**Background**
Small and mid-sized factories want to lift boxes, castings and machined parts beside their staff, without a fenced robot cell. Our dealers ask for a six-axis collaborative robot arm for these heavier loads. They install it on stands the customer already owns and repair it on site. We assemble and test in house, and have our own turning and milling. Regular suppliers cover castings, forgings, extrusions, sheet metal, plastics, rubber, finishing, electronics and drive components.

**Goals**
- Carry 20 kg, its centre up to 100 mm in front of the tool face, without time limit anywhere in the arm's reach.
- Reach at least 1.6 m from the shoulder axis to the tool face.
- Turn a full turn either way on every axis except the elbow, which needs ±140°.
- Joint speeds of 110°/s at base and shoulder, 150°/s at the elbow and 180°/s at the wrist.
- Repeat a position within ±0.1 mm.
- Show the arm's state to people on every side, and offer two teaching buttons at the tool.
- Let a dealer exchange one joint with hand tools.

**Constraints**
- 500 arms a year, priced in the middle of the market.
- Mass up to 65 kg.
- Indoor factory use, IP54, with no cable or hose outside the arm.
- Stop functions to ISO 10218-1. The arm holds its load when power fails, and a trapped person can be freed.
- Supply from a separate cabinet: 48 V DC, 1 kW lasting, through one connector.
- Tool face to ISO 9409-1-50-4-M6. Grippers plug into one 8-pin and one 4-pin M8 socket, with 24 V at 1 A.
- The stands have a plate 260 mm across, six M10 threads and two 8 mm dowels, all on a 210 mm circle.

**Design reasoning**

**What 20 kg at full stretch asks**

I set 760 mm from shoulder to elbow and 675 mm from elbow to wrist. The wrist adds up to √(130² + 125²) = 180 mm, so the tool face reaches 1615 mm. With the tool pointing straight down, its axis still reaches 1565 mm.

The worst case is the arm level, with the load 100 mm off the tool face. The load then sits 1.695 m from the shoulder axis and asks 20 × 9.81 × 1.695 = 333 N m. The links add about 241 N m by estimate, so the shoulder (J2) must hold about 574 N m. The elbow (J3) needs about 260 N m and the first wrist axis (J4) about 55 N m.

**An offset wrist and a forearm that passes the upper arm**

A wrist with three crossing axes would be more compact. It needs drives back in the forearm and shafts or belts through the wrist, where the cables must run. I take three small joints in a row instead, each 130 mm from the next. All three use the same gear, motor and brake.

The forearm runs 81 + 118 = 199 mm beside the upper arm. That leaves 199 − 74 − 48 = 77 mm between the tubes, so the elbow can fold to ±160° with the wrist turned outward.

**Which drive fits in a joint**

Direct drive fails at once: a motor 130 mm across gives 4.9 N m, and J2 needs 117 times that. A planetary gear with one arcminute of play would let the tool move 0.47 mm at full reach, more than twice the 0.2 mm that ±0.1 mm spans. A hollow strain wave gear avoids that play, and its crossed roller bearing also carries the link.

Behind each gear sit a frameless motor, a spring-applied brake, two absolute encoder rings and the drive board, all around one open bore. The output ring has 20 bits, or 0.010 mm at the tool.

**Each axis against its load**

Lasting torque is the lesser of the gear's mean and motor × ratio × 0.8.

- **J1**, size 40: gravity tilts it rather than turns it. Its rollers carry 849 N m running against about 574. Size 32 carries 580, which leaves 1% for speeding the load up, and that is too little.
- **J2**, size 40, 160:1: 586 N m lasting and 841 peak, against 574. Holding this still takes 574 / 161 = 3.6 of the motor's 4.9 N m. The next gear is wider than the 176 mm housing, so the tubes are kept short: 90 mm more in each would ask 635 N m, 8% over the gear's mean.
- **J3**, size 32, 120:1: 281 N m against 260. A size 40 gear weighs 2.4 kg more, which costs J2 another 18 N m, and it has only 12 left.
- **J4 to J6**, size 20, 100:1: 60 N m against 55 at J4, the worst of the three.

With the hat's brim fixed, the true ratios are 161, 121 and 101. Full joint speed then needs 2950 to 3030 rpm, and the motors allow 3100. The J2 brake holds 6 × 161 = 966 N m, 1.7 times its load. J3's holds 484 N m and J4's 101. Stronger brakes would only load the arm harder in a stop.

**Joining links without outside flanges**

An outside flange would add at least the width of a screw head all round, 10 mm with M6. Axial screws inside could not be reached once the next joint is on. Each link therefore ends in a spigot and socket with radial screws, clocked by a dowel and covered by a silicone band.

At J1, 28 M6 screws grip by friction with 28 × 1.62 = 45 kN. The hardest stop asks at most about 28 kN by estimate.

**Thin tubes with separate flares**

The upper arm widens from 148 to 176 mm at the shoulder. Turning it in one piece would start from 15 kg of thick tube and leave about 10.5 kg as chips. I use thin 6061 tube, skimmed outside, and bond a short turned collar on for the flare. The forearm is made the same way, 96 mm across with a flare to 120 mm.

**Shapes that suit 500 arms a year**

The T-shaped housings and the elbow fitting are hollow and curved. A block for the waist housing alone would weigh 20 kg. Die-casting tools for six shapes are hard to repay at 500 to 1000 pieces each. I choose sand-cast A356 with 4 to 5 mm walls, 2.5 mm of stock on machined faces and cores held through the openings. In the three larger housings, domed haunches double the wall where the branch meets the gear's seat.

The caps repeat 500 to 1500 times a year and are moulded in PC-ABS, with 2.2 mm walls and drafted screw pockets. Base, output flanges, brake plates and drive carriers are round, so they are turned, then milled or drilled. The output flanges are 7075, since they hold the coupling threads and the seal's track.

**Wires through turning joints**

A slip ring would add wear and length to every joint. I lead the harness along each axis inside a fixed-to-output tube and let it twist between two grommets. At J1 and J2, 360° over 174 mm is 2070° a metre. One thick wire per pole would be about 2.4 times as thick as each of six thin ones, and strained that much more. Six AWG20 wires per pole are rated for 2550° a metre. The wrists reach 3060° a metre on AWG24 rated for 3440.

The harness is split into sections that plug in at the drive boards, with one more plug pair in the elbow. Two separate lines remove motor torque in a stop. A third feeds the brakes, and can release them one at a time to free a person. With J2's brake open, a stretched arm would fall on that person, and even a short pulse would press it down on someone beneath. Helpers or a hoist must therefore take the arm's weight first, and the pendant opens brakes only in short pulses, their length to be tested under full load.

**Sealing and the tool end**

A lip seal closes each turning seam and a foam gasket each cap. The tool end carries the ISO pattern, both M8 sockets, two buttons and an opal ring lit from behind all round.

**Building and repairing it**

The stator is bonded in first. Gear, shaft and rotor follow from the output end, then brake plate and brake from the cap end. The output flange goes on with its cable tube, followed by encoder rings, carrier and board. Each joint is run in and wired on the bench. The arm is then built upward from the base, and the caps go on last.

To exchange a joint, a dealer opens the caps, unplugs the harness, peels off the bands and removes the radial screws. The plugs in the elbow and at the tool board are reached only once the parts there are drawn apart.

**Check against the brief**

- **Payload:** not shown yet. At full stretch J2 holds 333 + 241 = 574 of its 586 N m, J3 260 of its 281 and J4 55 of its 60. J2 has only 2% in hand, J3 7% and J4 8%, on estimated masses, so the lasting load of all three is to be tested.
- **Reach:** met, 1615 mm.
- **Travel:** met at the joints, ±360° and ±160°. In use, the stand or floor below keeps J2 from turning all the way round. There are no hard stops, so the harness depends on the controller's limits. These and the encoders' turn counters must be proven before release, or stops added.
- **Speed:** met by calculation with the arm folded, with 2% of motor speed to spare, and missed at full stretch. The tool is held to 2 m/s, and to 1 m/s with over 10 kg beyond 1.2 m. Full speed at full stretch would mean 3.1 m/s beside people, so I ask the buyer: is it enough with the arm folded?
- **Repeatability, IP54 and ISO 10218-1:** to be tested. For the stop functions, the performance level has to be worked out as well.
- **Mass:** about 58 kg by estimate, to be weighed.
- **Holding without power:** met by calculation on every axis. Freeing a trapped person stays open until the brake pulses are tested.
- **Supply:** one 48 V connector, met. The 1 kW mean is to be tested.
- **Cables, tool face, sockets, light and buttons:** met. The light is blue only, so it has to tell states apart by blinking.
- **Tool supply:** missed by 5%. The tool board's 24 V converter gives 1 A, of which the light takes 0.05, so it must be raised to 1.05 A.
- **Stand:** met, with a 236 mm foot on the given pattern.
- **Joint exchange:** met with hand tools. At J1 the contacts must also be drawn out of the power plug, which is too wide to pass through the joint. Calibration follows.
- **Price:** not costed. Parts and assembly have to be priced before release.

The hardest stop is estimated to tilt J1's rollers by up to 1050 N m. That is above their running limit but well under the 3600 N m they bear in a stop.

I won't release the arm for production until the lasting load of J2 to J4 and the length of the brake pulses are tested, and the other points left open above are settled.

design.py (build123d, millimetres) builds the pieces and their assembly, and ends with product, the parts list, where each made piece names the folder of its shop programs. Its other words: bodies: what moves as one, the first standing still; joins: how the copies of a body hold; joints: a tree, each at 0 in the pose drawn; couples: gears, screws, belts and cables; order: each copy with the way it comes from, and how far; show: about six seconds of the product at work; stands: false if it is held, hung or bolted down; mounted: what a wall, door or bench holds; yearly: how many are made in a year; spec: the ratings, loads, sizes and flows of such a product; drives: what moves each axis; tools: tool points with their payload; unit: two parts of one bought reducer or screw; harnesses: wires and cables with their ends, holds and runs, cut to length. Part 1 of 3:

FILE: design.py
"""Six-axis collaborative arm for 20 kg: six hollow joint modules in three sizes, two tubes, an elbow fitting, a base and a lit tool end."""

import math
from collections import defaultdict
from dataclasses import dataclass
from functools import cache

from build123d import *


# ---------------------------------------------------------------- links and pose
UPPER_ARM = 760  # J2 to J3
FOREARM = 675  # J3 to J4
BASE_TURN = 103  # the base's socket, from +x
SHOULDER_ANGLE = 35  # upper arm from upright
ELBOW_ANGLE = -80.5  # forearm from straight
WRIST_ANGLES = (46.5, 3, 0)
PAYLOAD_KG = 20

# ---------------------------------------------------------------- common sizes
PITCH = {2.5: 0.45, 3: 0.5, 4: 0.7, 5: 0.8, 6: 1}
CLEARANCE = {2.5: 2.9, 3: 3.4, 4: 4.5, 5: 5.5, 6: 6.6, 10: 11}
CAP_HEAD = {2.5: 4.5, 3: 5.5, 4: 7, 5: 8.5, 6: 10}
SUNK_HEAD = 2.24  # ISO 10642 head, in thread diameters
SINK = 0.1  # countersunk heads lie so far under their face
BUTTON_HEAD = 0.55  # height of an ISO 7380 head, in thread diameters
BUTTON_D = {3: 5.7, 4: 7.6, 5: 9.5, 6: 10.5}  # its diameter
SPOT_FACE = {3: 6.2, 4: 8.2, 5: 10.2, 6: 11.2}  # flat seats for these heads
LEAD = 0.5  # lead-in chamfer
PLAY = 0.06  # spigots and bonded seats, off the shaft's diameter
TUBE_PRESS = {40: 0.08, 32: 0.07, 20: 0.06}  # cable tube in its flange, on the diameter: twice IT8
JOURNAL_PRESS, BEARING_PLAY = 0.01, 0.01  # rotor bearing: k5 on its journal, H7 in the plate; tube bearing: h6 on the tube
SEAT_PLAY = 0.02  # tube bearing in the carrier: H7, filled with retaining compound
CAST_STOCK = 2.5  # left on cast faces that are machined
BAND_STRETCH = 0.01


@dataclass(frozen=True)
class Coupling:
    """A spigot in a socket, clocked by a dowel, with a ring of radial screws on sunk flat seats under a band; z = 0 is the band's edge."""
    r: float  # outside
    band: float  # width of the band
    bore: float  # radius of the socket
    inner: float  # radius inside the spigot
    depth: float  # of the spigot's end
    screw: int
    length: int
    count: int
    screw_at: float  # with the lip, 1.5 diameters or more from the socket's mouth
    pin: int
    pin_length: int
    band_t: float = 1
    lip: float = 0  # the socket runs on so far under the skirt of the next joint

    seat = property(lambda c: c.r - c.band_t)  # radius under the band
    fit = property(lambda c: c.bore - PLAY / 2)  # radius of the spigot
    land = property(lambda c: c.depth + (4 if c.lip else 0))  # depth of a cast socket's thick wall
    pin_at = property(lambda c: c.pin + 1 - c.lip)
    pin_sunk = property(lambda c: c.pin_length - c.pin)
    slot_w = property(lambda c: c.pin + 0.02)
    slot_depth = property(lambda c: 2 * c.pin)
    floor = property(lambda c: c.seat - BUTTON_HEAD * c.screw)  # radius under the heads
    thread = property(lambda c: c.length - (c.floor - c.bore) + 2 * PITCH[c.screw])  # depth that the tap must reach


# The faces are held shut while the screws are tightened; flat heads in clearance holes leave them so. Neither faces, dowel nor heads are counted in the grip.
# Class 12.9 screws at 55% of their breaking load, on dry faces with friction 0.15, grip 1620 N (M6), 1140 (M5), 700 (M4) and 400 (M3).
# After each coupling: hypot(2 x tilt, torque) / bore in the hardest stop, with the load 100 mm off the flange, and the ring's grip.
SEAM_40 = Coupling(r=88, band=12.5, bore=79, inner=69, depth=13, screw=6, length=12, count=28, screw_at=5.5, pin=4, pin_length=10, band_t=3, lip=4.5)  # 28 of 45 kN
SEAM_32 = Coupling(r=74, band=12.5, bore=65, inner=55, depth=13, screw=6, length=10, count=12, screw_at=5.5, pin=4, pin_length=10, band_t=3, lip=4.5)  # 12 of 19 kN
SEAM_20 = Coupling(r=48, band=8, bore=41, inner=35, depth=8, screw=4, length=8, count=16, screw_at=3.5, pin=3, pin_length=8, band_t=3, lip=2.5)  # 7 of 11 kN
SHOULDER_END = Coupling(r=88, band=32, bore=81, inner=71, depth=28, screw=6, length=16, count=28, screw_at=16, pin=4, pin_length=16)  # 27 of 45 kN
ELBOW_END = Coupling(r=74, band=24, bore=69, inner=61, depth=22, screw=5, length=10, count=28, screw_at=12, pin=3, pin_length=8)  # 18 of 32 kN
FOREARM_END = Coupling(r=60, band=18, bore=54, inner=45, depth=17, screw=6, length=12, count=20, screw_at=9, pin=3, pin_length=14)  # 18 of 32 kN
WRIST_END = Coupling(r=48, band=17, bore=44, inner=37, depth=15, screw=3, length=8, count=32, screw_at=9, pin=3, pin_length=8)  # 8 of 13 kN

# ---------------------------------------------------------------- joint modules
# z runs along the joint's axis from the output seam to the cap; the side branch points along +x.
SEAM_GAP = 0.6  # between a housing and the piece that its output carries
BRANCH_STEP = 0.5  # the branch is so much slimmer than the barrel
RIM_SLANT, CROWN_SLANT = 22, 7  # of the cap's seam and of its top, both rising toward the branch
CAP_WALL, CAP_TAPER, CAP_DRAFT = 2.2, 2, 1.5
CAP_SCREW_IN = 7  # cap screws, from the outside
NOTCH_W, NOTCH_DEPTH, BOSS_W, BOSS_DEPTH = 8, 4.5, 6.6, 11  # their notches, and the bosses under these
GASKET_T, GASKET_GAP, GASKET_W = 2, 1.35, 3.3  # self-adhesive closed-cell silicone foam, squeezed by a third
LUG_W, LUG_H, LUG_BORE = 9, 14, 7  # lugs for the cap's pillars
HAUNCH_R, HAUNCH_ANGLE, HAUNCH_FILLET = 60, 68, 3  # a domed haunch inside each flank, where the branch's wall meets the gear's seat
SKIRT_PLAY = 1  # round the socket's lip and the output flange, on the diameter
SEAL_CLEAR, SEAL_GRIP = 0.5, 0.2  # room beside the lip seal, and how far its lip is drawn into its track
HUB_PILOT = 4  # the gear's output is piloted so deep in the flange
INPUT_PILOT, INPUT_SHOULDER = 3, 2  # collar of the rotor shaft: over the wave generator, and under the rotor
MAGNET_OVER, AIR_GAP, STATOR_RIM = 2, 0.5, 1.2  # motor
PLATE_T, PLATE_BOSS, BRAKE_PILOT, BEARING_W, BEARING_FLOAT = 7, 4, 1, 7, 0.5  # brake plate and rear bearing
BRAKE_PLATE_T, DISC_T, DISC_GAP, BRAKE_THREAD = 2.5, 3, 0.2, 5  # brake
RING_T, RING_HUB, RING_GAP, RING_CLEAR, READ_GAP = 2, 4, 0.6, 0.7, 0.5  # encoder rings: track, hub, room between and beside them, gap to the reader
SET_SCREW, SET_SCREW_ANGLES = (2.5, 3), (150, 210)  # hold each ring where a shim has set it
RETAIN_W, RETAIN_T, RETAIN_FLOAT = 0.8, 1, 0.2  # the tube bearing lies between a lip of the carrier and a collar of the output encoder's hub
READER_W, READER_L, READER_PITCH, READER_THREAD = 14, 11, 8, 7
LEG_ANGLE, LEG_SCREW_ANGLE, LEG_THREAD, LEG_LIP_W, LEG_LIP_H = 12, 20, 5.5, 1.2, 1.5  # legs of the drive carrier
LEG_LIP_CLEAR = 0.3  # under their pilot lip, so that only the feet bear on the brake plate
BOARD_T, BOARD_GAP, BOARD_BOSS, BOARD_HOLE, TIE_PILLAR = 1.6, 3, 6, 3.2, 15
PAD_T, PAD_L, PAD_W = 3.5, 20, 40  # gap pad between the bridge and the carrier
PILLAR_AF, PILLAR_STUD, PILLAR_TAP = 5.5, 6, 7.5  # M3 pillars
GUARD_T, GUARD_WALL, GUARD_LIP = 3, 3, 2  # cable guards
GUARD_L, GUARD_PILOT, GUARD_FLANGE_T, GUARD_FLANGE_W = 14, 1.8, 4, 8  # guard ring: length, pilot and screwed flange
GROMMET_GRIP = 0.15  # a grommet's neck is so much wider than its bore, on the radius, so that it does not turn there
MOTOR_LEAD_ANGLE, BRAKE_LEAD_ANGLE, READER_ANGLE = -22.5, -112.5, 157.5  # where leads leave
MOTOR_PLUG_ANGLE = -45


@dataclass(frozen=True)
class Module:
    size: int  # frame size of the gear
    output: Coupling
    # housing and cap
    axis: float  # height of the branch's axis
    branch: float  # axis to the far edge of the branch's band
    rim: float  # height of the cap's seam on the axis
    crown: float  # height of the cap's top on the axis
    edge: float  # radius of the cap's edge
    blend: float  # radius between barrel and branch
    cap_screws: tuple  # angle from the branch on each side, length of the pillar
    wall: float
    bulkhead: float
    pilot_d: float
    # strain wave gear
    ratio: int
    gear_d: float
    gear_t: float
    gear_pcd: float
    gear_screw: tuple  # thread, length, count
    seat: float  # height of the gear's rear face
    race_d: float  # pitch circle of its crossed rollers
    teeth: float  # width
    hub_d: float
    hub_pcd: float
    hub_screw: tuple
    hub_sink: float  # counterbore for these screws
    web: float  # of the output flange
    shoulder: float  # its rim, on which the socket's mouth bears
    seal: tuple  # track diameter, width
    input_d: float
    input_bore: float
    input_pcd: float
    input_screw: tuple
    input_end: float
    # motor
    stator_d: float
    gap_d: float
    stack: float
    winding: float
    slots: int
    poles: int
    lead_r: float
    lead_hole: float
    # shaft, bearing, brake, encoders, board
    journal: float
    bearing_d: float
    shaft_bore: float
    flats: float
    tube_d: float
    tube_bore: float
    brake_d: float
    brake_h: float
    brake_screw: tuple
    plate_screw: tuple
    screw_r: float  # of the screws in plate, carrier and board
    leg_screw: tuple
    leg_w: float
    tube_bearing: tuple  # bore, outside, width
    ring_d: float
    board_r: float
    board_bore: float
    bundle: float  # bore of the grommet, a tenth less than the bundle that it grips

    r = property(lambda m: m.output.r)
    cap_r = property(lambda m: m.r - CAP_SCREW_IN)
    skirt_d = property(lambda m: m.gear_d + SKIRT_PLAY)
    gear_tap = property(lambda m: m.gear_screw[1] - m.gear_t + 2)
    gear_z = property(lambda m: m.seat - m.gear_t)
    moat = property(lambda m: m.seat + m.gear_tap + 3 * PITCH[m.gear_screw[0]] + m.wall - 1)
    seal_z = property(lambda m: m.output.lip + m.shoulder + SEAL_CLEAR)
    seal_top = property(lambda m: m.seal_z + m.seal[1])
    flange_top = property(lambda m: m.seal_top + SEAL_CLEAR)
    rotor_z = property(lambda m: m.input_end + INPUT_SHOULDER)
    stack_z = property(lambda m: m.rotor_z + MAGNET_OVER)
    stack_top = property(lambda m: m.stack_z + m.stack)
    rotor_top = property(lambda m: m.stack_top + MAGNET_OVER)
    motor_room = property(lambda m: m.stack_top + m.winding + 1.5)
    deck = property(lambda m: m.motor_room + m.bulkhead)
    bearing_z = property(lambda m: m.deck - PLATE_BOSS)
    plate_top = property(lambda m: m.deck + PLATE_T)
    brake_z = property(lambda m: m.plate_top - BRAKE_PILOT)
    brake_r = property(lambda m: m.brake_d / 2 - 3.5)  # of its screws
    motor_ring_z = property(lambda m: m.brake_z + m.brake_h + RING_CLEAR)
    reader_z = property(lambda m: m.motor_ring_z + RING_T + RING_HUB + RING_GAP / 2)  # midway between the rings
    output_ring_z = property(lambda m: 2 * m.reader_z - m.motor_ring_z)
    roof_z = property(lambda m: m.output_ring_z + RING_CLEAR)
    tube_bearing_top = property(lambda m: m.roof_z + m.tube_bearing[2])
    roof_top = property(lambda m: m.tube_bearing_top + RETAIN_T)
    leg_r = property(lambda m: m.brake_d / 2 + 0.6)
    board_z = property(lambda m: m.roof_top + BOARD_GAP)
    board_top = property(lambda m: m.board_z + BOARD_T)
    headroom = property(lambda m: m.crown - CAP_WALL - m.board_top)
    ring_seat = property(lambda m: m.flats - 0.5)
    tube_seat = property(lambda m: m.tube_bearing[0])
    web_z = property(lambda m: -m.web)
    rotor_bearing = property(lambda m: (m.journal, m.bearing_d, BEARING_W))
    guard_d = property(lambda m: m.tube_bore + 2 * GUARD_WALL)
    guard_screw_r = property(lambda m: (m.guard_d + GUARD_FLANGE_W) / 2)
    guard_floor = property(lambda m: m.web_z + GUARD_T - 1)
    guard_z = property(lambda m: m.web_z + GUARD_PILOT)
    front_grommet_z = property(lambda m: m.guard_z - GUARD_L + BOARD_T)


LARGE = Module(
    size=40, output=SEAM_40, axis=101, branch=125, rim=163, crown=200, edge=8, blend=5, cap_screws=((30, 10), (90, 30), (150, 50)), wall=5, bulkhead=7, pilot_d=70,
    ratio=160, gear_d=170, gear_t=33, gear_pcd=158, gear_screw=(6, 45, 12), seat=55, race_d=133, teeth=17, hub_d=135, hub_pcd=118, hub_screw=(6, 20, 16), hub_sink=0,
    web=11, shoulder=3, seal=(161, 4), input_d=64, input_bore=46, input_pcd=56, input_screw=(4, 35, 6), input_end=63,
    stator_d=130, gap_d=86, stack=25, winding=6.5, slots=24, poles=20, lead_r=56, lead_hole=11,
    journal=45, bearing_d=58, shaft_bore=38, flats=42, tube_d=36, tube_bore=32, brake_d=102, brake_h=20, brake_screw=(3, 20, 4), plate_screw=(4, 14, 4),
    screw_r=57, leg_screw=(3, 40, 4), leg_w=32, tube_bearing=(35, 44, 5), ring_d=60, board_r=62, board_bore=20, bundle=5.5)
MEDIUM = Module(
    size=32, output=SEAM_32, axis=81, branch=111, rim=133, crown=166, edge=7, blend=5, cap_screws=((30, 10), (90, 25), (150, 40)), wall=4.5, bulkhead=7, pilot_d=58,
    ratio=120, gear_d=142, gear_t=26, gear_pcd=132, gear_screw=(5, 35, 12), seat=44.5, race_d=111, teeth=14, hub_d=110, hub_pcd=96, hub_screw=(5, 20, 16), hub_sink=0,
    web=10, shoulder=3, seal=(133, 4), input_d=54, input_bore=36, input_pcd=46, input_screw=(4, 30, 6), input_end=50,
    stator_d=105, gap_d=75, stack=19, winding=5.5, slots=18, poles=16, lead_r=46, lead_hole=8,
    journal=35, bearing_d=47, shaft_bore=29, flats=32.5, tube_d=26, tube_bore=22, brake_d=86, brake_h=20, brake_screw=(3, 20, 4), plate_screw=(4, 14, 4),
    screw_r=49, leg_screw=(3, 40, 4), leg_w=28, tube_bearing=(25, 32, 4), ring_d=50, board_r=54, board_bore=14, bundle=4.3)
SMALL = Module(
    size=20, output=SEAM_20, axis=60, branch=70, rim=96, crown=130, edge=5, blend=4, cap_screws=((45, 20), (135, 35)), wall=4, bulkhead=6, pilot_d=43,
    ratio=100, gear_d=90, gear_t=19, gear_pcd=84, gear_screw=(3, 25, 12), seat=31, race_d=70, teeth=7.5, hub_d=70, hub_pcd=60, hub_screw=(3, 10, 16), hub_sink=2.5,
    web=7, shoulder=1.5, seal=(83, 3), input_d=40, input_bore=21, input_pcd=33.5, input_screw=(3, 20, 6), input_end=35,
    stator_d=70, gap_d=50, stack=10, winding=4.5, slots=18, poles=16, lead_r=29.5, lead_hole=6,
    journal=25, bearing_d=37, shaft_bore=19.5, flats=23, tube_d=18, tube_bore=14, brake_d=56, brake_h=15, brake_screw=(3, 16, 4), plate_screw=(3, 12, 4),
    screw_r=32, leg_screw=(3, 35, 4), leg_w=19, tube_bearing=(17, 23, 4), ring_d=40, board_r=36, board_bore=14, bundle=2)

# ---------------------------------------------------------------- base
BASE_H, FOOT_R, FOOT_H, NECK_Z = 130, 118, 24, 98
FOOT_BLEND, NECK_BLEND = 6, 60
BOLT_R, BOLT_COUNT, BOLT = 105, 6, 10
POCKET_SPREAD = 42  # half the angle between a bolt pocket's walls
POCKET_NOSE = 11  # radius round the bolt, for a cutter that reaches so deep
BASE_DOWEL, BASE_DOWEL_DEPTH = 8, 10
BASE_BORE, LEDGE_Z, BASE_ROOM, RING_TERMINAL = 66, 15, 78, 0.8  # ledge for the cover and the earth screw
COVER_R, COVER_T, COVER_Z, COVER_SCREW_R = 82, 2, 5, 72
INLET_Z, INLET_X, INLET_SPOT, INLET_BORE = 52, 96, 40, 20  # flat for the supply socket at the back
INLET_FLANGE, INLET_FLANGE_T, INLET_HOLES, INLET_TAP, INLET_BACK = 26, 3, 19.8, 8.5, 18  # M23 flange socket
INLET_PINS = ((6.5, 2), (2.5, 1))  # radius and size of its five power pins and its five signal pins

# ---------------------------------------------------------------- tubes and elbow fitting
ELBOW_OUT, ELBOW_UP, ELBOW_BEND, ELBOW_WALL = 118, 124, 100, 5  # J3's seam to the forearm's axis; J3's axis to the forearm's seam
ELBOW_POST, ELBOW_BOSS, POST_PILLAR = (0, 5, ELBOW_OUT + 10), 12, 30  # pillars to which the harness is tied, here and in the base
UPPER_TUBE = UPPER_ARM - LARGE.branch - MEDIUM.branch + ELBOW_END.band
FOREARM_TUBE = FOREARM - ELBOW_UP - SMALL.branch + WRIST_END.band
UPPER_FLARE = (13, 28, 14, 24)  # where the flare starts and ends, and its two radii
FOREARM_FLARE = (7, 24, 12, 30)
UPPER_COLLAR, FOREARM_COLLAR, COLLAR_STEP = 38, 34, 1  # each flare is a collar that ends flush on a step of its thin tube, in a hairline
BOND, BOND_TRAP = 0.1, 1  # epoxy between collar and tube, and the room for its excess
CATCH_HOLE = 7  # in the tube, round the tip of each coupling screw
UPPER_BORE, FOREARM_BORE = 137, 87
GUIDE_T, GUIDE_IN, GUIDE_GRIP = 10, 45, 0.3  # foam discs that hold the harness, a finger's length inside each end of a tube
UPPER_BUNDLE, FOREARM_BUNDLE = 6, 5

# ---------------------------------------------------------------- tool end, z down from J6's seam
LIGHT_TOP, LIGHT_BOTTOM, TOOL_SHOULDER, TOOL_FACE = -15, -24, -59, -65
TOOL_BOSS, TOOL_RECESS, TOOL_RECESS_DEPTH, TOOL_PCD, TOOL_THREAD, TOOL_TAP = 63, 31.5, 6, 50, 6, 9  # ISO 9409-1-50-4-M6
TOOL_EDGE = 2.5
LIGHT_PLAY = 0.3  # filled with sealant, so that the collar seats on metal and the ring carries no load
TOOL_NECK_R, TOOL_TOP, TOOL_ROOM, TOOL_FLOOR, TOOL_SCREW_R, TOOL_SCREWS = 44, -13.5, 32, -49, 36.5, 12
STRIP_L, STRIP_W, STRIP_T = 250, 5, 1.6  # LED strip, straight behind the ring
STRIP_R, STRIP_GROOVE, STRIP_Z = 40, 6, (LIGHT_TOP + LIGHT_BOTTOM) / 2  # its groove in the neck
STRIP_HOLE, STRIP_ANGLE = 4, 105  # hole for its leads
PANEL_X, PANEL_Z, PANEL_W, PANEL_H, PANEL_CORNER = 40, -41, 32, 26, 4.5  # recess for the two tool sockets
PANEL_T, PANEL_PLAY, PANEL_SCREW, PANEL_TAP = 1.5, 0.25, (2.5, 6), 5.5  # the plate in it, with a screw in each corner
SOCKET_Y, SOCKET_THREAD, SOCKET_LENGTH, SOCKET_HOLE, FINE_PITCH = 7.5, 10, 10, 10.4, 0.75
BUTTON_ANGLES, BUTTON_R, BUTTON_THREAD, BUTTON_SPOT, BUTTON_LENGTH = (163, 197), 47, 12, 15, 15
TOOL_BOARD_R, TOOL_BOARD_W, TOOL_PILLAR = 31, 42, 15
TOOL_PILLARS = ((0, 26), (-9, -25), (9, -25))
TOOL_PLUGS = {"J1": (0, -19), "J2": (14, 8), "J3": (14, -8), "J4": (-14, 8), "J5": (-14, -8), "J6": (-2.5, 16)}  # sockets on the tool board

UP = (Align.CENTER, Align.CENTER, Align.MIN)
DOWN = (Align.CENTER, Align.CENTER, Align.MAX)
FLIP = Rot(180, 0, 0)


# ================================================================ features
def polar(r, angle, z=0):
    return r * math.cos(math.radians(angle)), r * math.sin(math.radians(angle)), z


def circle_of(r, count, z, start=0):
    return [Rot(0, 0, start + k * 360 / count) * Pos(r, 0, z) for k in range(count)]


def radial(r, angle, z):
    """A place on a cylinder, its z pointing outward."""
    return Rot(0, 0, angle) * Pos(r, 0, z) * Rot(0, 90, 0)


def slant(z, angle):
    """A plane through the axis at z that rises toward +x."""
    return Plane(Pos(0, 0, z) * Rot(0, -angle, 0))


def half_section(*points):
    """The sketch of a turned shape through (r, z) points; a third number chamfers that corner, or rounds it if negative."""
    with BuildSketch(Plane.XZ) as sketch:
        with BuildLine():
            Polyline(*[p[:2] for p in points], close=True)
        make_face()
        for r, z, size in [p for p in points if len(p) == 3]:
            corner = sketch.vertices().sort_by_distance((r, z, 0))[0]
            if size > 0:
                chamfer(corner, size)
            else:
                fillet(corner, -size)
    return sketch.sketch


def ring_section(bore, outside, z0, z1, edge=0):
    corners = [(bore / 2, z0), (outside / 2, z0), (outside / 2, z1), (bore / 2, z1)]
    return half_section(*[(*p, edge) if edge else p for p in corners])


def drilled(d, depth):
    Cylinder(d / 2, depth, align=DOWN, mode=Mode.SUBTRACT)


def tapped(d, depth):
    """A blind thread, drilled three pitches deeper."""
    drilled(d, depth)
    drilled(d - PITCH[d], depth + 3 * PITCH[d])


def countersunk(d, depth):
    mouth, hole, clear = SUNK_HEAD * d / 2 + SINK, CLEARANCE[d] / 2, 0.15
    with BuildPart(mode=Mode.PRIVATE) as cutter:
        revolve(half_section((0, -depth), (hole, -depth), (hole, hole - mouth), (mouth + clear, clear), (0, clear)))
    add(cutter.part, mode=Mode.SUBTRACT)


def coupling_screws(c, at, r):
    return [at * radial(r, (k + 0.5) * 360 / c.count, -c.screw_at) for k in range(c.count)]


def coupling_pin(c, at):
    return at * radial(c.bore, 0, -c.pin_at)


def cut_socket(c, at):
    """Bore, band seat, dowel slot and screw holes of a socket whose mouth looks along +z of at."""
    with BuildPart() as cutter:
        revolve(half_section((0, c.lip), (c.bore + LEAD, c.lip), (c.bore, c.lip - LEAD), (c.bore, -c.depth - 1), (0, -c.depth - 1)))
        revolve(ring_section(2 * c.seat, 2 * c.r + 2, -c.band, c.lip))
        with Locations((c.bore, 0, c.lip)):
            Box(2 * (c.r - c.bore), c.slot_w, c.slot_depth, align=DOWN)
    with Locations(at):
        add(cutter.part, mode=Mode.SUBTRACT)
    with Locations(coupling_screws(c, at, c.floor)):
        Cylinder(SPOT_FACE[c.screw] / 2, c.screw, align=UP, mode=Mode.SUBTRACT)
        drilled(CLEARANCE[c.screw], c.floor - c.bore + 1)


def drill_spigot(c, at):
    with Locations(coupling_screws(c, at, c.bore)):
        drilled(c.screw, c.length)
    with Locations(coupling_pin(c, at)):
        drilled(c.pin, c.pin_sunk)


# ================================================================ housings
def has_spigot(c):
    """The slim end of each tube slides over its housing; everywhere else the housing is the socket."""
    return c in (ELBOW_END, WRIST_END)


def port(m, c):
    """The coupling on a housing's branch."""
    if has_spigot(c):
        return Pos(m.branch - c.band, 0, m.axis) * Rot(0, 90, 0) * FLIP
    return Pos(m.branch, 0, m.axis) * Rot(0, 90, 0)


def branch_end(m, c):
    return m.branch - c.band + c.depth if has_spigot(c) else m.branch + c.lip


def cap_screws(m):
    """Angle, height of the cap's top there, and pillar length of each cap screw."""
    return [(side * angle, m.crown + polar(m.cap_r, angle)[0] * math.tan(math.radians(CROWN_SLANT)), pillar) for angle, pillar in m.cap_screws for side in (1, -1)]


def lug_floors(m):
    return [Rot(0, 0, angle) * Pos(m.cap_r, 0, top - BOSS_DEPTH - pillar) for angle, top, pillar in cap_screws(m)]


@cache
def housing_skin(m):
    """Barrel and branch, blended, and longer than the housing at all three ends."""
    with BuildPart() as skin:
        with Locations((0, 0, -10)):
            Cylinder(m.r, m.crown + 30, align=UP, rotation=(0, 0, 180))
        with BuildSketch(Plane(Pos(0, 0, m.axis) * Rot(0, 90, 0))):
            Circle(m.r - BRANCH_STEP)
        extrude(amount=m.branch + 10)
        fillet(skin.edges().filter_by(GeomType.BSPLINE), m.blend)
    return skin.part


@cache
def housing_core(m, c, prints=25):
    """The hollow as cast, running on into its three core prints."""
    stock, sleeve, floor = CAST_STOCK, m.stator_d / 2 + m.wall, m.moat
    room_r = m.r - BRANCH_STEP - m.wall
    mouth_r = c.inner if has_spigot(c) else c.bore - stock
    land = m.branch - (c.band + m.wall if has_spigot(c) else c.land)
    moated = m.r - m.wall - sleeve > 8  # a moat round the motor, where sand can stand in it
    with BuildPart() as core:
        with Locations((0, 0, floor if moated else m.deck - 1.5)):
            Cylinder(m.r - m.wall, m.crown, align=UP, rotation=(0, 0, 180))
        split(bisect_by=slant(m.rim, RIM_SLANT).offset(prints), keep=Keep.BOTTOM)
        with BuildSketch(Plane(Pos(m.r / 3, 0, m.axis) * Rot(0, 90, 0))):
            Circle(room_r)
        extrude(amount=land - m.r / 3)
        with BuildSketch(Plane(Pos(land, 0, m.axis) * Rot(0, 90, 0))):
            Circle(mouth_r)
        extrude(amount=branch_end(m, c) - land + prints)
        revolve(half_section((0, 0), (m.r - 0.2, 0), (m.r - 0.2, floor + 1, -3), (sleeve, floor + 1, -3), (sleeve, m.deck - 2, -1), (m.board_r, m.deck - 2),
                             (m.board_r, m.deck + stock), (0, m.deck + stock)), mode=Mode.SUBTRACT)  # gear seat, motor sleeve and bulkhead
        if moated:  # the branch's moments crowd into the moat's outer wall: the haunches double it there
            with Locations([Rot(0, 0, side * HAUNCH_ANGLE) * Pos(m.r - 2 * m.wall + HAUNCH_R, 0, floor) for side in (1, -1)]):
                Sphere(HAUNCH_R, mode=Mode.SUBTRACT)
            outlines = core.faces().filter_by(GeomType.SPHERE).edges()
            fillet([edge for edge in outlines if edge.bounding_box().max.Z < floor + 1], HAUNCH_FILLET)
        for lug in lug_floors(m):
            with BuildSketch(Plane(lug).offset(-LUG_H)):
                SlotCenterPoint((LUG_W / 2, 0), (0, 0), LUG_W)
            extrude(amount=LUG_H + 2 * prints, mode=Mode.SUBTRACT)
        skirt, stator, pilot = (d / 2 - stock for d in (m.gear_d, m.stator_d - 2 * STATOR_RIM, m.pilot_d))
        dish = max(m.board_r - 19, m.pilot_d / 2 + 4)  # the brake plate bears on the deck's outer ring only
        revolve(half_section((0, -prints), (skirt, -prints), (skirt, m.seat - stock, -2), (stator, m.seat - stock),
                             (stator, m.motor_room - stock, -2), (pilot, m.motor_room - stock), (pilot, m.deck - 4), (pilot + 3, m.deck - 1), (dish, m.deck - 1),
                             (dish, m.deck + 2 * stock), (0, m.deck + 2 * stock)))
    return core.part


def make_housing(m, c):
    with BuildPart() as housing:
        add(housing_skin(m))
        split(bisect_by=Plane.XY.offset(SEAM_GAP), keep=Keep.TOP)
        split(bisect_by=Plane.YZ.offset(branch_end(m, c)), keep=Keep.BOTTOM)
        split(bisect_by=slant(m.rim, RIM_SLANT), keep=Keep.BOTTOM)
        add(housing_core(m, c), mode=Mode.SUBTRACT)
        # seats of seal, gear, stator and brake plate
        relief = m.stator_d / 2 - STATOR_RIM
        revolve(half_section((0, SEAM_GAP), (m.skirt_d / 2 + LEAD, SEAM_GAP), (m.skirt_d / 2, SEAM_GAP + LEAD), (m.skirt_d / 2, m.seal_top), (m.gear_d / 2, m.seal_top),
                             (m.gear_d / 2, m.seat), (m.stator_d / 2, m.seat, LEAD), (m.stator_d / 2, m.stack_top), (relief, m.stack_top), (relief, m.motor_room),
                             (m.pilot_d / 2, m.motor_room), (m.pilot_d / 2, m.deck), (m.board_r + 0.2, m.deck), (m.board_r + 0.2, m.plate_top), (0, m.plate_top)), mode=Mode.SUBTRACT)
        with Locations([p * FLIP for p in circle_of(m.gear_pcd / 2, m.gear_screw[2], m.seat, 15)]):
            tapped(m.gear_screw[0], m.gear_tap)
        with Locations(circle_of(m.screw_r, m.plate_screw[2], m.deck, 45)):
            drilled(m.plate_screw[0], m.bulkhead)
        with Locations(polar(m.lead_r, MOTOR_LEAD_ANGLE, m.deck)):
            drilled(m.lead_hole, m.bulkhead)
        with Locations(lug_floors(m)):
            Cylinder(LUG_BORE / 2, LUG_H, align=UP, mode=Mode.SUBTRACT)
            tapped(3, PILLAR_TAP)
        if has_spigot(c):
            with BuildPart(mode=Mode.PRIVATE) as waste:
                revolve(half_section((c.fit, 0), (c.r + 1, 0), (c.r + 1, -c.depth), (c.fit - LEAD, -c.depth), (c.fit, LEAD - c.depth)))
            with Locations(port(m, c)):
                add(waste.part, mode=Mode.SUBTRACT)
            drill_spigot(c, port(m, c))
        else:
            cut_socket(c, port(m, c))
    return housing.part


# ================================================================ caps, gaskets, bands
def cap_rim(m):
    return slant(m.rim, RIM_SLANT).offset(GASKET_GAP)


def cap_body(m, inset):
    """The cap's outside, or with an inset its inside: a loft from the slanted seam to the slanted top."""
    rim_z = m.rim + GASKET_GAP / math.cos(math.radians(RIM_SLANT))
    with BuildPart() as body:
        for z, angle, r in ((rim_z, RIM_SLANT, m.r - inset), (m.crown - inset, CROWN_SLANT, m.r - CAP_TAPER - inset)):
            with BuildSketch(slant(z, angle)):
                Ellipse(r / math.cos(math.radians(angle)), r)
        loft(ruled=True)
        fillet(body.faces().filter_by(GeomType.PLANE).sort_by(Axis.Z)[-1].edges(), m.edge - inset)
    return body.part


def cap_pockets(m, width, depth):
    """A drafted pocket at each cap screw, open to the rim, with its floor so deep under the top."""
    for angle, top, _ in cap_screws(m):
        with BuildSketch(Plane(Rot(0, 0, angle) * Pos(m.cap_r, 0, top - depth))) as pocket:
            SlotCenterPoint((CAP_SCREW_IN, 0), (0, 0), width)
        extrude(pocket.sketch, amount=depth + 3, taper=-CAP_DRAFT, mode=Mode.SUBTRACT)


def cap_outside(m):
    with BuildPart() as outside:
        add(cap_body(m, 0))
        cap_pockets(m, NOTCH_W, NOTCH_DEPTH)
    return outside.part


def cap_inside(m):
    with BuildPart() as inside:
        add(cap_body(m, CAP_WALL))
        cap_pockets(m, NOTCH_W + 1.5 * CAP_WALL, NOTCH_DEPTH + CAP_WALL)
        cap_pockets(m, BOSS_W, BOSS_DEPTH)
        with Locations([polar(m.cap_r, angle, top - BOSS_DEPTH) for angle, top, _ in cap_screws(m)]):
            Cone(CLEARANCE[3] / 2 + 0.1, CLEARANCE[3] / 2, BOSS_DEPTH - NOTCH_DEPTH, align=UP)
    return inside.part


def make_cap(m):
    with BuildPart() as cap:
        add(cap_outside(m))
        add(cap_inside(m), mode=Mode.SUBTRACT)
    return cap.part


def make_gasket(m):
    stretch = 1 / math.cos(math.radians(RIM_SLANT))
    with BuildPart() as gasket:
        with BuildSketch():
            Ellipse(m.r * stretch, m.r)
            Ellipse((m.r - GASKET_W) * stretch, m.r - GASKET_W, mode=Mode.SUBTRACT)
        extrude(amount=GASKET_T)
    return gasket.part


def make_band(c):
    bore = c.seat * (1 - BAND_STRETCH)
    with BuildPart() as band:
        revolve(half_section((bore, -c.band), (c.r, -c.band, -0.5), (c.r, 0, -0.5), (bore, 0)))
    return band.part


# ================================================================ made pieces inside a joint
def hub_pin(m):
    return Pos(polar(m.hub_pcd / 2 - 2, 180 / m.hub_screw[2]))


def hub_screws(m):
    return [p * FLIP for p in circle_of(m.hub_pcd / 2, m.hub_screw[2], m.web_z + m.hub_sink)]


def guard_screws(m, z):
    return circle_of(m.guard_screw_r, 2, z)


def make_output_flange(m):
    """Spigot and shoulder for the next link, hard track for the seal, pilot for the gear, seat for the cable tube."""
    c, track, pilot = m.output, m.seal[0] / 2, (m.hub_d + PLAY) / 2
    with BuildPart() as flange:
        revolve(half_section((m.tube_seat / 2, m.guard_floor), (m.guard_d / 2, m.guard_floor), (m.guard_d / 2, m.web_z, LEAD), (c.inner, m.web_z, -0.5), (c.inner, -c.depth, 0.3),
                             (c.fit, -c.depth, LEAD), (c.fit, c.lip), (c.seat, c.lip), (c.seat, c.lip + m.shoulder, LEAD), (track, c.lip + m.shoulder), (track, m.flange_top, 1),
                             (pilot + LEAD, m.flange_top), (pilot + LEAD, HUB_PILOT + LEAD), (pilot, HUB_PILOT), (pilot, 0), (m.tube_seat / 2, 0, 0.3)))
        with Locations(guard_screws(m, 0)):
            drilled(3, m.web)
        with Locations(hub_screws(m)):
            drilled(CLEARANCE[m.hub_screw[0]], m.web - m.hub_sink)
            if m.hub_sink:
                Cylinder(CAP_HEAD[m.hub_screw[0]] / 2 + 0.25, m.hub_sink, align=UP, mode=Mode.SUBTRACT)
        with Locations(hub_pin(m)):
            drilled(c.pin, c.pin_sunk)
        with Locations(coupling_screws(c, Pos(), c.bore)):
            tapped(c.screw, c.thread)
        with Locations(coupling_pin(c, Pos())):
            drilled(c.pin, c.pin_sunk)
    return flange.part


def make_cable_tube(m):
    """Its rear seat carries both the output encoder's ring and the bearing beside it."""
    z0, z1, step = m.web_z + GUARD_T - 0.5, m.roof_top + LEAD, m.reader_z - 1
    front, rear = (m.tube_seat + TUBE_PRESS[m.size]) / 2, (m.tube_seat - BEARING_PLAY) / 2
    with BuildPart() as tube:
        revolve(half_section((m.tube_bore / 2, z0, 0.4), (front, z0, 0.4), (front, 0), (m.tube_d / 2, 0), (m.tube_d / 2, step), (rear, step), (rear, z1, 0.4), (m.tube_bore / 2, z1, 0.4)))
    return tube.part


def make_guard_ring(m):
    """Carries the front grommet on the axis, well out from the cable tube's mouth, and turns it with the output."""
    bore, pilot, rim = m.board_bore / 2, m.guard_d / 2 - 0.1, m.guard_d / 2 + GUARD_FLANGE_W
    face, land = GUARD_PILOT + GUARD_FLANGE_T, GUARD_L - BOARD_T
    with BuildPart() as guard:
        revolve(half_section((bore, 0), (pilot, 0), (pilot, GUARD_PILOT), (rim, GUARD_PILOT), (rim, face, 0.3), (bore + GUARD_WALL, face), (bore + GUARD_WALL, GUARD_L, LEAD), (bore, GUARD_L, 0.3)))
        revolve(ring_section(m.board_bore - 1, m.board_bore + 2, land - GUARD_LIP, land), mode=Mode.SUBTRACT)
        with Locations(guard_screws(m, face)):
            drilled(CLEARANCE[3], GUARD_FLANGE_T)
    return guard.part


def make_cable_grommet(m):
    """Grips the harness on the axis: one in the drive board's bore, one in the guard ring."""
    # It is slit with a knife after moulding, to open round the harness; the slit is drawn shut
    neck, top = m.board_bore / 2 + GROMMET_GRIP, BOARD_T + GUARD_LIP
    with BuildPart() as grommet:
        revolve(half_section((m.bundle / 2, -GUARD_LIP, -0.8), (neck + 0.8, -GUARD_LIP, 1), (neck + 0.8, 0), (neck, 0), (neck, BOARD_T), (neck + 1.5, BOARD_T), (neck + 1.5, top, -1), (m.bundle / 2, top, -0.8)))
        for z in (-GUARD_LIP, BOARD_T):  # a thin web between hub and rim
            revolve(ring_section(m.bundle + 3.6, m.board_bore - 3, z, z + GUARD_LIP), mode=Mode.SUBTRACT)
    return grommet.part


def make_rotor_shaft(m, grinding_stock=0):
    hub, collar, neck, seat = (m.input_d - PLAY) / 2, m.input_d / 2 + 2.5, m.journal / 2 - 0.25, (m.ring_seat - PLAY / 2) / 2
    socket, journal, front, end = (m.input_d + 0.03) / 2, (m.journal + JOURNAL_PRESS) / 2 + grinding_stock, m.input_end - INPUT_PILOT, m.reader_z - RING_GAP / 2
    with BuildPart() as shaft:
        revolve(half_section((m.shaft_bore / 2, m.input_end), (socket, m.input_end), (socket, front, LEAD), (collar, front, LEAD), (collar, m.rotor_z), (hub, m.rotor_z),
                             (hub, m.rotor_top, LEAD), (m.journal / 2 + 1.2, m.rotor_top), (m.journal / 2 + 1.2, m.bearing_z), (journal, m.bearing_z),
                             (journal, m.bearing_z + BEARING_W), (neck, m.bearing_z + BEARING_W + 1), (neck, m.motor_ring_z - RING_CLEAR, 0.3), (seat, m.motor_ring_z - RING_CLEAR),
                             (seat, end, 0.3), (m.shaft_bore / 2, end, 0.3)))
        with Locations(circle_of(m.flats / 2, 4, m.brake_z + 1)):  # four flats drive the brake disc
            Box(3, m.journal, m.brake_h, align=(Align.MIN, Align.CENTER, Align.MIN), mode=Mode.SUBTRACT)
        with Locations(circle_of(m.input_pcd / 2, m.input_screw[2], m.rotor_top)):
            drilled(CLEARANCE[m.input_screw[0]], m.rotor_top - m.input_end)
    return shaft.part


def make_brake_plate(m):
    seat, pilot, recess, lip = (m.bearing_d + BEARING_PLAY) / 2, (m.pilot_d - PLAY) / 2, m.brake_d / 2 + 0.1, m.bearing_z + BEARING_W + BEARING_FLOAT
    step, step_z = m.board_r - LEG_LIP_W - PLAY / 2, m.plate_top - LEG_LIP_H - LEG_LIP_CLEAR
    with BuildPart() as plate:
        revolve(half_section((seat, m.bearing_z, LEAD), (pilot, m.bearing_z, LEAD), (pilot, m.deck), (m.board_r, m.deck, 0.3), (m.board_r, step_z),
                             (step, step_z), (step, m.plate_top, 0.3), (recess, m.plate_top, 0.3), (recess, m.brake_z), (m.bearing_d / 2 - 1.5, m.brake_z), (m.bearing_d / 2 - 1.5, lip), (seat, lip)))
        with Locations(circle_of(m.screw_r, m.plate_screw[2], m.plate_top, 45)):
            drilled(CLEARANCE[m.plate_screw[0]], PLATE_T)
        with Locations(circle_of(m.screw_r, m.leg_screw[2], m.plate_top, LEG_SCREW_ANGLE) + circle_of(m.brake_r, m.brake_screw[2], m.plate_top, 45)):
            drilled(3, PLATE_T)
        with BuildSketch(Plane(Rot(0, 0, MOTOR_LEAD_ANGLE) * Pos(m.lead_r, 0, m.deck))):  # notch for the motor's leads
            SlotCenterPoint((10, 0), (0, 0), m.lead_hole)
        extrude(amount=PLATE_T, mode=Mode.SUBTRACT)
    return plate.part


def leg_screws(m):
    return circle_of(m.screw_r, m.leg_screw[2], m.plate_top + m.leg_screw[1] - LEG_THREAD, LEG_SCREW_ANGLE)


def reader_screws(m, z):
    return [Rot(0, 0, READER_ANGLE) * Pos((m.ring_d + READER_L) / 2, side * READER_PITCH / 2, z) for side in (1, -1)]


def carrier_cup(m):
    seat, lip, ledge = (m.tube_bearing[1] + SEAT_PLAY) / 2, m.board_r - LEG_LIP_W, m.screw_r - BOARD_BOSS / 2
    with BuildPart() as cup:
        revolve(half_section((seat, m.roof_z, 0.3), (m.leg_r, m.roof_z), (m.leg_r, m.plate_top), (lip, m.plate_top), (lip, m.plate_top - LEG_LIP_H, 0.3), (m.board_r, m.plate_top - LEG_LIP_H),
                             (m.board_r, m.board_z, 0.3), (ledge, m.board_z), (ledge, m.roof_top), (seat - RETAIN_W, m.roof_top), (seat - RETAIN_W, m.tube_bearing_top), (seat, m.tube_bearing_top)))
    return cup.part


def make_drive_carrier(m):
    """A roof on four legs over the brake: it holds the cable tube's bearing, the reader and the board, and leads the bridge's heat to the housing."""
    with BuildPart() as carrier:
        add(carrier_cup(m))
        for z, start, width, depth in ((m.roof_z, LEG_ANGLE, m.leg_w, m.deck - m.roof_z), (m.roof_top, 0, BOARD_BOSS, BOARD_GAP)):  # windows between the legs, and between the board's seats
            with BuildSketch(Plane.XY.offset(z)):
                with PolarLocations(0, 4, start), Locations((width / 2, width / 2)):
                    Rectangle(m.board_r, m.board_r, align=Align.MIN)
            extrude(amount=depth, mode=Mode.SUBTRACT)
        with Locations(leg_screws(m)):
            drilled(CLEARANCE[3], m.leg_screw[1])
            Cylinder(3, m.leg_screw[1], align=UP, mode=Mode.SUBTRACT)
        with Locations(reader_screws(m, m.roof_top)):
            countersunk(3, m.roof_top - m.roof_z)
        with Locations(circle_of(m.screw_r, 4, m.board_z)):
            tapped(3, PILLAR_TAP)
    return carrier.part


def gap_pad(m):
    return Rot(0, 0, MOTOR_PLUG_ANGLE) * Pos(m.tube_bearing[1] / 2 + 1 + PAD_L / 2, 0, m.roof_top)


def make_gap_pad():
    with BuildPart() as pad:
        Box(PAD_L, PAD_W, PAD_T, align=UP)
    return pad.part


def drive_plugs(m):
    """Radius and angle of the drive board's sockets: 48 V in and out, motor, signals in and out, encoders, brake, the winding's thermistor."""
    places = {40: ((32, 85), (47, 32), (52, MOTOR_PLUG_ANGLE), (25, 8), (53, 68)), 32: ((41, 32), (24, 78), (44, MOTOR_PLUG_ANGLE), (25, 28), (45, 68)),
              20: ((28, 26), (15.5, 55), (27, MOTOR_PLUG_ANGLE), (29, 65), (20.5, 120))}[m.size]
    plugs = {f"J{k}": place for k, place in enumerate((*places, (m.board_r - 6, READER_ANGLE - 2), (m.board_r - 5, BRAKE_LEAD_ANGLE - 4)), 1)}
    return plugs if m is SMALL else plugs | {"J8": (m.board_r - 6, MOTOR_LEAD_ANGLE + 7)}


def make_drive_board(m):
    with BuildPart() as board:
        with BuildSketch():
            Circle(m.board_r)
            Circle(m.board_bore / 2, mode=Mode.SUBTRACT)
            with PolarLocations(m.screw_r, 4):
                Circle(BOARD_HOLE / 2, mode=Mode.SUBTRACT)
        extrude(amount=BOARD_T)
    return board.part


# ================================================================ bought units inside a joint
def gear_layout(m):
    """Inside the hat-type strain wave unit: back of the teeth, front and back of the hat's brim, middle and half height of the roller race, pitch radius."""
    brim, cover = m.seat - 0.175 * m.size, m.seat - 0.1 * m.size
    return m.gear_z - 0.5, brim, cover, (m.gear_z + brim) / 2, 0.175 * m.size, 1.27 * m.size


def drill_gear(m):
    with Locations(circle_of(m.gear_pcd / 2, m.gear_screw[2], m.seat, 15)):
        drilled(CLEARANCE[m.gear_screw[0]], m.gear_t)


def make_gear_case(m):
    """Outer ring of the crossed roller bearing, which is piloted in the housing."""
    _, brim, _, race, half, _ = gear_layout(m)
    inner, outer = m.race_d / 2 + 0.3, (m.gear_d - PLAY) / 2
    with BuildPart() as case:
        revolve(half_section((inner, m.gear_z), (outer, m.gear_z), (outer, brim), (inner, brim), (inner, race + half - 0.3), (m.race_d / 2 + half, race), (inner, race - half + 0.3)))
        drill_gear(m)
    return case.part


def make_gear_cover(m):
    """Rear cover with the input's bearing and seal."""
    cover, bore, outer = gear_layout(m)[2], m.input_d / 2 + 0.3, (m.gear_d - PLAY) / 2
    with BuildPart() as plate:
        revolve(half_section((bore, cover), (outer, cover), (outer, m.seat, 0.8), (bore, m.seat)))
        drill_gear(m)
    return plate.part


def make_crossed_rollers(m):
    *_, race, half, _ = gear_layout(m)
    r, half = m.race_d / 2, half - 0.05
    with BuildPart() as rollers:
        revolve(half_section((r - half, race, 0.4), (r, race - half, 0.4), (r + half, race, 0.4), (r, race + half, 0.4)))
    return rollers.part


def hub_thread(m):
    return m.hub_screw[1] - m.web + m.hub_sink + 2


def make_output_hub(m):
    """Inner ring of the crossed roller bearing."""
    back, brim, _, race, half, pitch = gear_layout(m)
    r = m.race_d / 2
    with BuildPart() as hub:
        revolve(half_section((pitch + 3, back), (r, back), (r, race - half), (r - half, race), (r, race + half), (r, brim - 1), (pitch + 3, brim - 1)))
    return hub.part


def make_flexspline(m):
    """The hat, its brim clamped between case and cover."""
    back, brim, cover, _, _, pitch = gear_layout(m)
    front, boss, outer = back - m.teeth, m.race_d / 2 + 2, (m.gear_d - PLAY) / 2
    with BuildPart() as hat:
        revolve(half_section((pitch - 0.8, front), (pitch, front), (pitch, brim, -1), (outer, brim), (outer, cover), (boss, cover), (boss, brim + 0.8), (pitch - 0.8, brim + 0.8, -1.8)))
        drill_gear(m)
    return hat.part


def make_circular_spline(m):
    """The output: the toothed ring with the front cover."""
    back, *_, pitch = gear_layout(m)
    shaft, cover = m.input_bore / 2 + 3.3, back - m.teeth - 1
    with BuildPart() as ring:
        revolve(half_section((shaft, 0), (m.hub_d / 2, 0, LEAD), (m.hub_d / 2, back), (pitch + 0.2, back), (pitch + 0.2, cover), (shaft, cover)))
        with Locations([p * FLIP for p in circle_of(m.hub_pcd / 2, m.hub_screw[2], 0)]):
            drilled(m.hub_screw[0], hub_thread(m))
        with Locations(hub_pin(m) * FLIP):
            drilled(m.output.pin + 0.03, m.output.pin + 1)
    return ring.part


def make_wave_generator(m):
    """Hollow input shaft with its cam and flexible bearing."""
    back, _, cover, _, _, pitch = gear_layout(m)
    bore, shaft, cam, front = m.input_bore / 2, m.input_bore / 2 + 3, pitch - 1, back - m.teeth
    with BuildPart() as generator:
        revolve(half_section((bore, 1), (shaft, 1), (shaft, front), (cam, front), (cam, back), (shaft, back), (shaft, cover), (m.input_d / 2, cover), (m.input_d / 2, m.input_end, LEAD), (bore, m.input_end)))
        for z in (front, back - m.teeth / 3):  # gap between the flexible bearing's races
            revolve(ring_section(1.6 * pitch, 1.8 * pitch, z, z + m.teeth / 3), mode=Mode.SUBTRACT)
        with Locations(circle_of(m.input_pcd / 2, m.input_screw[2], m.input_end)):
            drilled(m.input_screw[0], m.input_end - cover)
    return generator.part


def make_stator(m):
    with BuildPart() as stack:
        revolve(ring_section(m.gap_d, m.stator_d - PLAY, m.stack_z, m.stack_top))
        with Locations(circle_of(m.gap_d / 2, m.slots, m.stack_z)):  # slot mouths
            Box(2.4, 1.2, m.stack, align=UP, mode=Mode.SUBTRACT)
    return stack.part


def make_windings(m):
    with BuildPart() as windings:
        for z, end in ((m.stack_z - m.winding, m.stack_z - m.winding), (m.stack_top, m.stack_top + m.winding)):
            revolve(ring_section(m.gap_d + 2.6, m.stator_d - 2 * STATOR_RIM - 2, z, z + m.winding, 0.8))
            with Locations(circle_of((m.gap_d + m.stator_d) / 4, m.slots, end, MOTOR_LEAD_ANGLE + 180 / m.slots)):  # gaps between the coils
                Box((m.stator_d - m.gap_d) / 2, 1, 1.5 * m.winding, mode=Mode.SUBTRACT)
    return windings.part


def make_rotor(m):
    with BuildPart() as rotor:
        revolve(ring_section(m.input_d, m.gap_d - 2 * AIR_GAP, m.rotor_z, m.rotor_top, LEAD))
        with Locations(circle_of(m.gap_d / 2, m.poles, m.rotor_z)):  # gaps between the magnets
            Box(5, 0.6, m.rotor_top - m.rotor_z, align=UP, mode=Mode.SUBTRACT)
    return rotor.part


def ball_row(bore, outside, width, play=0):
    with BuildSketch(Plane.XZ) as row:
        with Locations(((bore + outside) / 4, width / 2)):
            Circle(0.16 * (outside - bore) + play)
    return row.sketch


def make_bearing_inner(bore, outside, width):
    with BuildPart() as ring:
        revolve(ring_section(bore, bore + 0.3 * (outside - bore), 0, width, 0.2))
        revolve(ball_row(bore, outside, width, 0.05), mode=Mode.SUBTRACT)
    return ring.part


def make_bearing_outer(bore, outside, width):
    """Outer ring with the balls and seals."""
    r, race = outside / 2, 0.15 * (outside - bore)
    seal = bore / 2 + race + 0.05
    with BuildPart() as ring:
        revolve(half_section((seal, 0.3), (r - race, 0.3), (r - race, 0), (r, 0, 0.2), (r, width, 0.2), (r - race, width), (r - race, width - 0.3), (seal, width - 0.3)))
        revolve(ball_row(bore, outside, width))
    return ring.part


def brake_screws(m):
    return circle_of(m.brake_r, m.brake_screw[2], m.brake_z + m.brake_screw[1] - BRAKE_THREAD, 45)


def make_brake(m):
    """Friction plate, spacer sleeves, armature and coil body of the spring-applied brake, drawn released."""
    armature = m.brake_z + BRAKE_PLATE_T + DISC_T + 2 * DISC_GAP
    with BuildPart() as brake:
        revolve(ring_section(m.journal + 2, m.brake_d, m.brake_z, m.brake_z + BRAKE_PLATE_T, 0.4))
        revolve(ring_section(m.journal + 2, m.brake_d, armature, m.brake_z + m.brake_h, 0.4))
        revolve(ring_section(m.brake_d - 1, m.brake_d + 1, armature + 2.5, armature + 3), mode=Mode.SUBTRACT)
        with Locations(circle_of(m.brake_r, m.brake_screw[2], m.brake_z + BRAKE_PLATE_T, 45)):
            Cylinder(3, DISC_T + 2 * DISC_GAP, align=UP)
        with Locations(brake_screws(m)):
            drilled(CLEARANCE[3], m.brake_h)
            Cylinder(2.9, m.brake_h, align=UP, mode=Mode.SUBTRACT)
    return brake.part

def make_brake_disc(m):
    with BuildPart() as disc:
        with BuildSketch() as drive:
            Circle(m.journal / 2)
            Rectangle(m.flats + 0.1, m.flats + 0.1, mode=Mode.INTERSECT)
        with Locations((0, 0, m.brake_z + BRAKE_PLATE_T + DISC_GAP)):
            Cylinder(m.brake_r - 4.5, DISC_T, align=UP)
        extrude(drive.sketch, amount=m.reader_z, mode=Mode.SUBTRACT)
    return disc.part


def set_screws(bore):
    return [radial(bore / 2 + SET_SCREW[1], angle, RING_T + RING_HUB / 2) for angle in SET_SCREW_ANGLES]


def make_encoder_ring(m, bore, collar=False):
    """An absolute magnetic track on the flange of a steel hub."""
    hub, rim, back = bore / 2 + SET_SCREW[1], bore / 2 + RETAIN_W, RETAIN_FLOAT - RING_CLEAR
    mouth = [(bore / 2, back, 0.2), (rim, back), (rim, 0)] if collar else [(bore / 2, 0, 0.25)]
    with BuildPart() as ring:
        revolve(half_section(*mouth, (m.ring_d / 2, 0, 0.25), (m.ring_d / 2, RING_T), (hub, RING_T), (hub, RING_T + RING_HUB), (bore / 2, RING_T + RING_HUB, 0.25)))
        with Locations(set_screws(bore)):
            drilled(SET_SCREW[0], SET_SCREW[1] + 1)
    return ring.part


def reader_socket(m):
    return radial(m.ring_d / 2 + 1 + READER_L, READER_ANGLE, m.reader_z)


def make_encoder_reader(m):
    """A block whose tongue lies between the rings, with a read head on each side; a JST GH socket in its back."""
    half, tip, root, roof = m.reader_z - m.motor_ring_z - RING_T - READ_GAP, m.ring_d / 2 - 4.5, m.ring_d / 2 + 1, m.roof_z - m.reader_z
    with BuildPart() as reader:
        with BuildSketch(Plane(Rot(0, 0, READER_ANGLE) * Pos(0, 0, m.reader_z) * Rot(90, 0, 0))):
            Polygon((tip, -half), (root + READER_L, -half), (root + READER_L, roof), (root, roof), (root, half), (tip, half), align=None)
        extrude(amount=READER_W / 2, both=True)
        with Locations(reader_screws(m, m.roof_z)):
            drilled(3, READER_THREAD)
    return reader.part


def make_seal(m):
    """Rubber-covered case, and a greased lip that leans toward the outside."""
    (track, width), r = m.seal, m.skirt_d / 2
    edge = track / 2 - SEAL_GRIP
    with BuildPart() as seal:
        revolve(half_section((r - 1, 0), (r, 0), (r, width, 0.2), (edge + 1.6, width), (edge, 1.2), (edge, 0.7), (edge + 0.6, 0.5), (edge + 2.1, width - 1), (r - 1, width - 1)))
    return seal.part


# ================================================================ base
INLET = radial(INLET_X, 0, INLET_Z)
INLET_SCREWS = [INLET * p for p in circle_of(INLET_HOLES / math.sqrt(2), 4, 0, 45)]
EARTH = Pos(polar(COVER_SCREW_R, 90, LEDGE_Z))
BASE_POST = Rot(0, 0, 35) * Pos(COVER_SCREW_R, 0, LEDGE_Z)
COVER_SCREWS = [p * FLIP for p in circle_of(COVER_SCREW_R, 4, COVER_Z, 45)]
BOLTS = circle_of(BOLT_R, BOLT_COUNT, FOOT_H, 180 / BOLT_COUNT)


def make_base():
    c = SEAM_40
    with BuildPart() as base:
        revolve(half_section((BASE_BORE, COVER_Z), (COVER_R + 1, COVER_Z), (COVER_R + 1, 0, LEAD), (FOOT_R, 0, 1), (FOOT_R, FOOT_H, -FOOT_BLEND), (c.r, NECK_Z, -NECK_BLEND),
                             (c.r, BASE_H + c.lip), (BASE_ROOM, BASE_H + c.lip), (BASE_ROOM, LEDGE_Z, -1), (BASE_BORE, LEDGE_Z, LEAD)))
        cut_socket(c, Pos(0, 0, BASE_H))
        apex = -POCKET_NOSE / math.sin(math.radians(POCKET_SPREAD))
        reach, spread, _ = polar(50, POCKET_SPREAD)
        with BuildSketch(*[Plane(p) for p in BOLTS]) as pocket:
            Polygon((apex, 0), (apex + reach, -spread), (apex + reach, spread), align=None)
            fillet(pocket.vertices().sort_by(Axis.X)[0], POCKET_NOSE)
        extrude(amount=NECK_Z - FOOT_H, mode=Mode.SUBTRACT)
        with Locations(BOLTS):
            drilled(CLEARANCE[BOLT], FOOT_H)
        with Locations([p * FLIP for p in circle_of(BOLT_R, 2, 0)]):
            drilled(BASE_DOWEL, BASE_DOWEL_DEPTH)
        with Locations(*COVER_SCREWS, EARTH):
            drilled(4, LEDGE_Z - COVER_Z)
        with Locations(BASE_POST):
            drilled(3, LEDGE_Z - COVER_Z)
        with Locations(INLET):
            Cylinder(INLET_SPOT / 2, FOOT_R - INLET_X, align=UP, mode=Mode.SUBTRACT)
            drilled(INLET_BORE, INLET_X - BASE_BORE)
        with Locations(INLET_SCREWS):
            tapped(3, INLET_TAP)
    return base.part


def make_base_cover():
    with BuildPart() as cover:
        with BuildSketch():
            Circle(COVER_R)
            with PolarLocations(COVER_SCREW_R, 4, 45):
                Circle(CLEARANCE[4] / 2, mode=Mode.SUBTRACT)
        extrude(amount=COVER_T)
    return cover.part


def make_supply_socket():
    with BuildPart() as socket:
        with BuildSketch():
            RectangleRounded(INLET_FLANGE, INLET_FLANGE, 3)
            with GridLocations(INLET_HOLES, INLET_HOLES, 2, 2):
                Circle(BOARD_HOLE / 2, mode=Mode.SUBTRACT)
        extrude(amount=INLET_FLANGE_T)
        revolve(half_section((0, -INLET_BACK), (9.9, -INLET_BACK, LEAD), (9.9, 8), (11, 8), (11, 21, LEAD), (9.5, 21), (9.5, 9), (0, 9)))
        for r, d in INLET_PINS:
            with Locations(circle_of(r, 5, 9)):
                Cylinder(d / 2, 8, align=UP)
    return socket.part


# ================================================================ tubes and elbow fitting
def key_slot(c):
    """Length of the slot in a tube's end that takes its collar's dowel."""
    return c.depth - c.pin_at + c.pin / 2 + 1


def make_tube(wide, slim, length, collar, bore):
    """A thin tube with a socket in its far end. A dry pilot centres it in its collar, and a slot clocks it on the collar's dowel.
    The epoxy goes on the wider seat behind the pilot, which never reaches the threads. The screws' tips stand in the pilot as a catch."""
    pilot, seat = wide.inner - PLAY / 2, slim.r - COLLAR_STEP - BOND
    with BuildPart() as tube:
        revolve(half_section((bore / 2, -wide.depth), (pilot, -wide.depth, LEAD), (pilot, BOND_TRAP, -0.5), (seat, BOND_TRAP, LEAD), (seat, collar), (slim.r, collar), (slim.r, length), (bore / 2, length)))
        with Locations(coupling_screws(wide, Pos(), wide.inner)):
            drilled(CATCH_HOLE, slim.r - bore / 2)
        with Locations((pilot, 0, -wide.depth)):
            Box(2 * slim.r - bore, wide.slot_w, key_slot(wide), align=UP, mode=Mode.SUBTRACT)
        cut_socket(slim, Pos(0, 0, length))
    return tube.part


def make_collar(wide, slim, length, flare):
    """The tube's flared end, with the spigot. Its dowel stands out on both sides of the wall."""
    (start, end, convex, concave), bore = flare, slim.r - COLLAR_STEP
    with BuildPart() as collar:
        revolve(half_section((wide.inner, -wide.depth), (wide.fit, -wide.depth, 1), (wide.fit, 0), (wide.r, 0), (wide.r, start, -convex), (slim.r, end, -concave), (slim.r, length), (bore, length, 0.3),
                             (bore, 0, -0.5), (wide.inner, 0, LEAD)))
        drill_spigot(wide, Pos())
    return collar.part


def make_upper_tube():
    return make_tube(SHOULDER_END, ELBOW_END, UPPER_TUBE, UPPER_COLLAR, UPPER_BORE)


def make_forearm_tube():
    return make_tube(FOREARM_END, WRIST_END, FOREARM_TUBE, FOREARM_COLLAR, FOREARM_BORE)


def make_upper_collar():
    return make_collar(SHOULDER_END, ELBOW_END, UPPER_COLLAR, UPPER_FLARE)


def make_forearm_collar():
    return make_collar(FOREARM_END, WRIST_END, FOREARM_COLLAR, FOREARM_FLARE)


def guide_places(length):
    return [Pos(0, 0, z - GUIDE_T / 2) for z in (GUIDE_IN, length - GUIDE_IN)]


def make_cable_guide(bore, bundle):
    # It is slit to open round the harness; the slit is drawn shut
    with BuildPart() as guide:
        revolve(ring_section(bundle, bore + 2 * GUIDE_GRIP, 0, GUIDE_T))
    return guide.part


ELBOW_PORT = Pos(ELBOW_UP, 0, ELBOW_OUT) * Rot(0, 90, 0)
ELBOW_ENDS = ((SEAM_32, FLIP, ELBOW_OUT - ELBOW_BEND), (FOREARM_END, ELBOW_PORT, ELBOW_UP - ELBOW_BEND))  # coupling, its place, straight length


def elbow_bend(inset):
    """A quarter bend that narrows smoothly from J3's size to the forearm's."""
    with BuildPart() as bend:
        for t in (k / 8 for k in range(9)):
            with BuildSketch(Plane(Pos(ELBOW_BEND, 0, ELBOW_OUT - ELBOW_BEND) * Rot(0, 90 * t, 0) * Pos(-ELBOW_BEND, 0, 0))):
                Circle(SEAM_32.r - inset + (FOREARM_END.r - SEAM_32.r) * t * t * (3 - 2 * t))
        loft()
    return bend.part
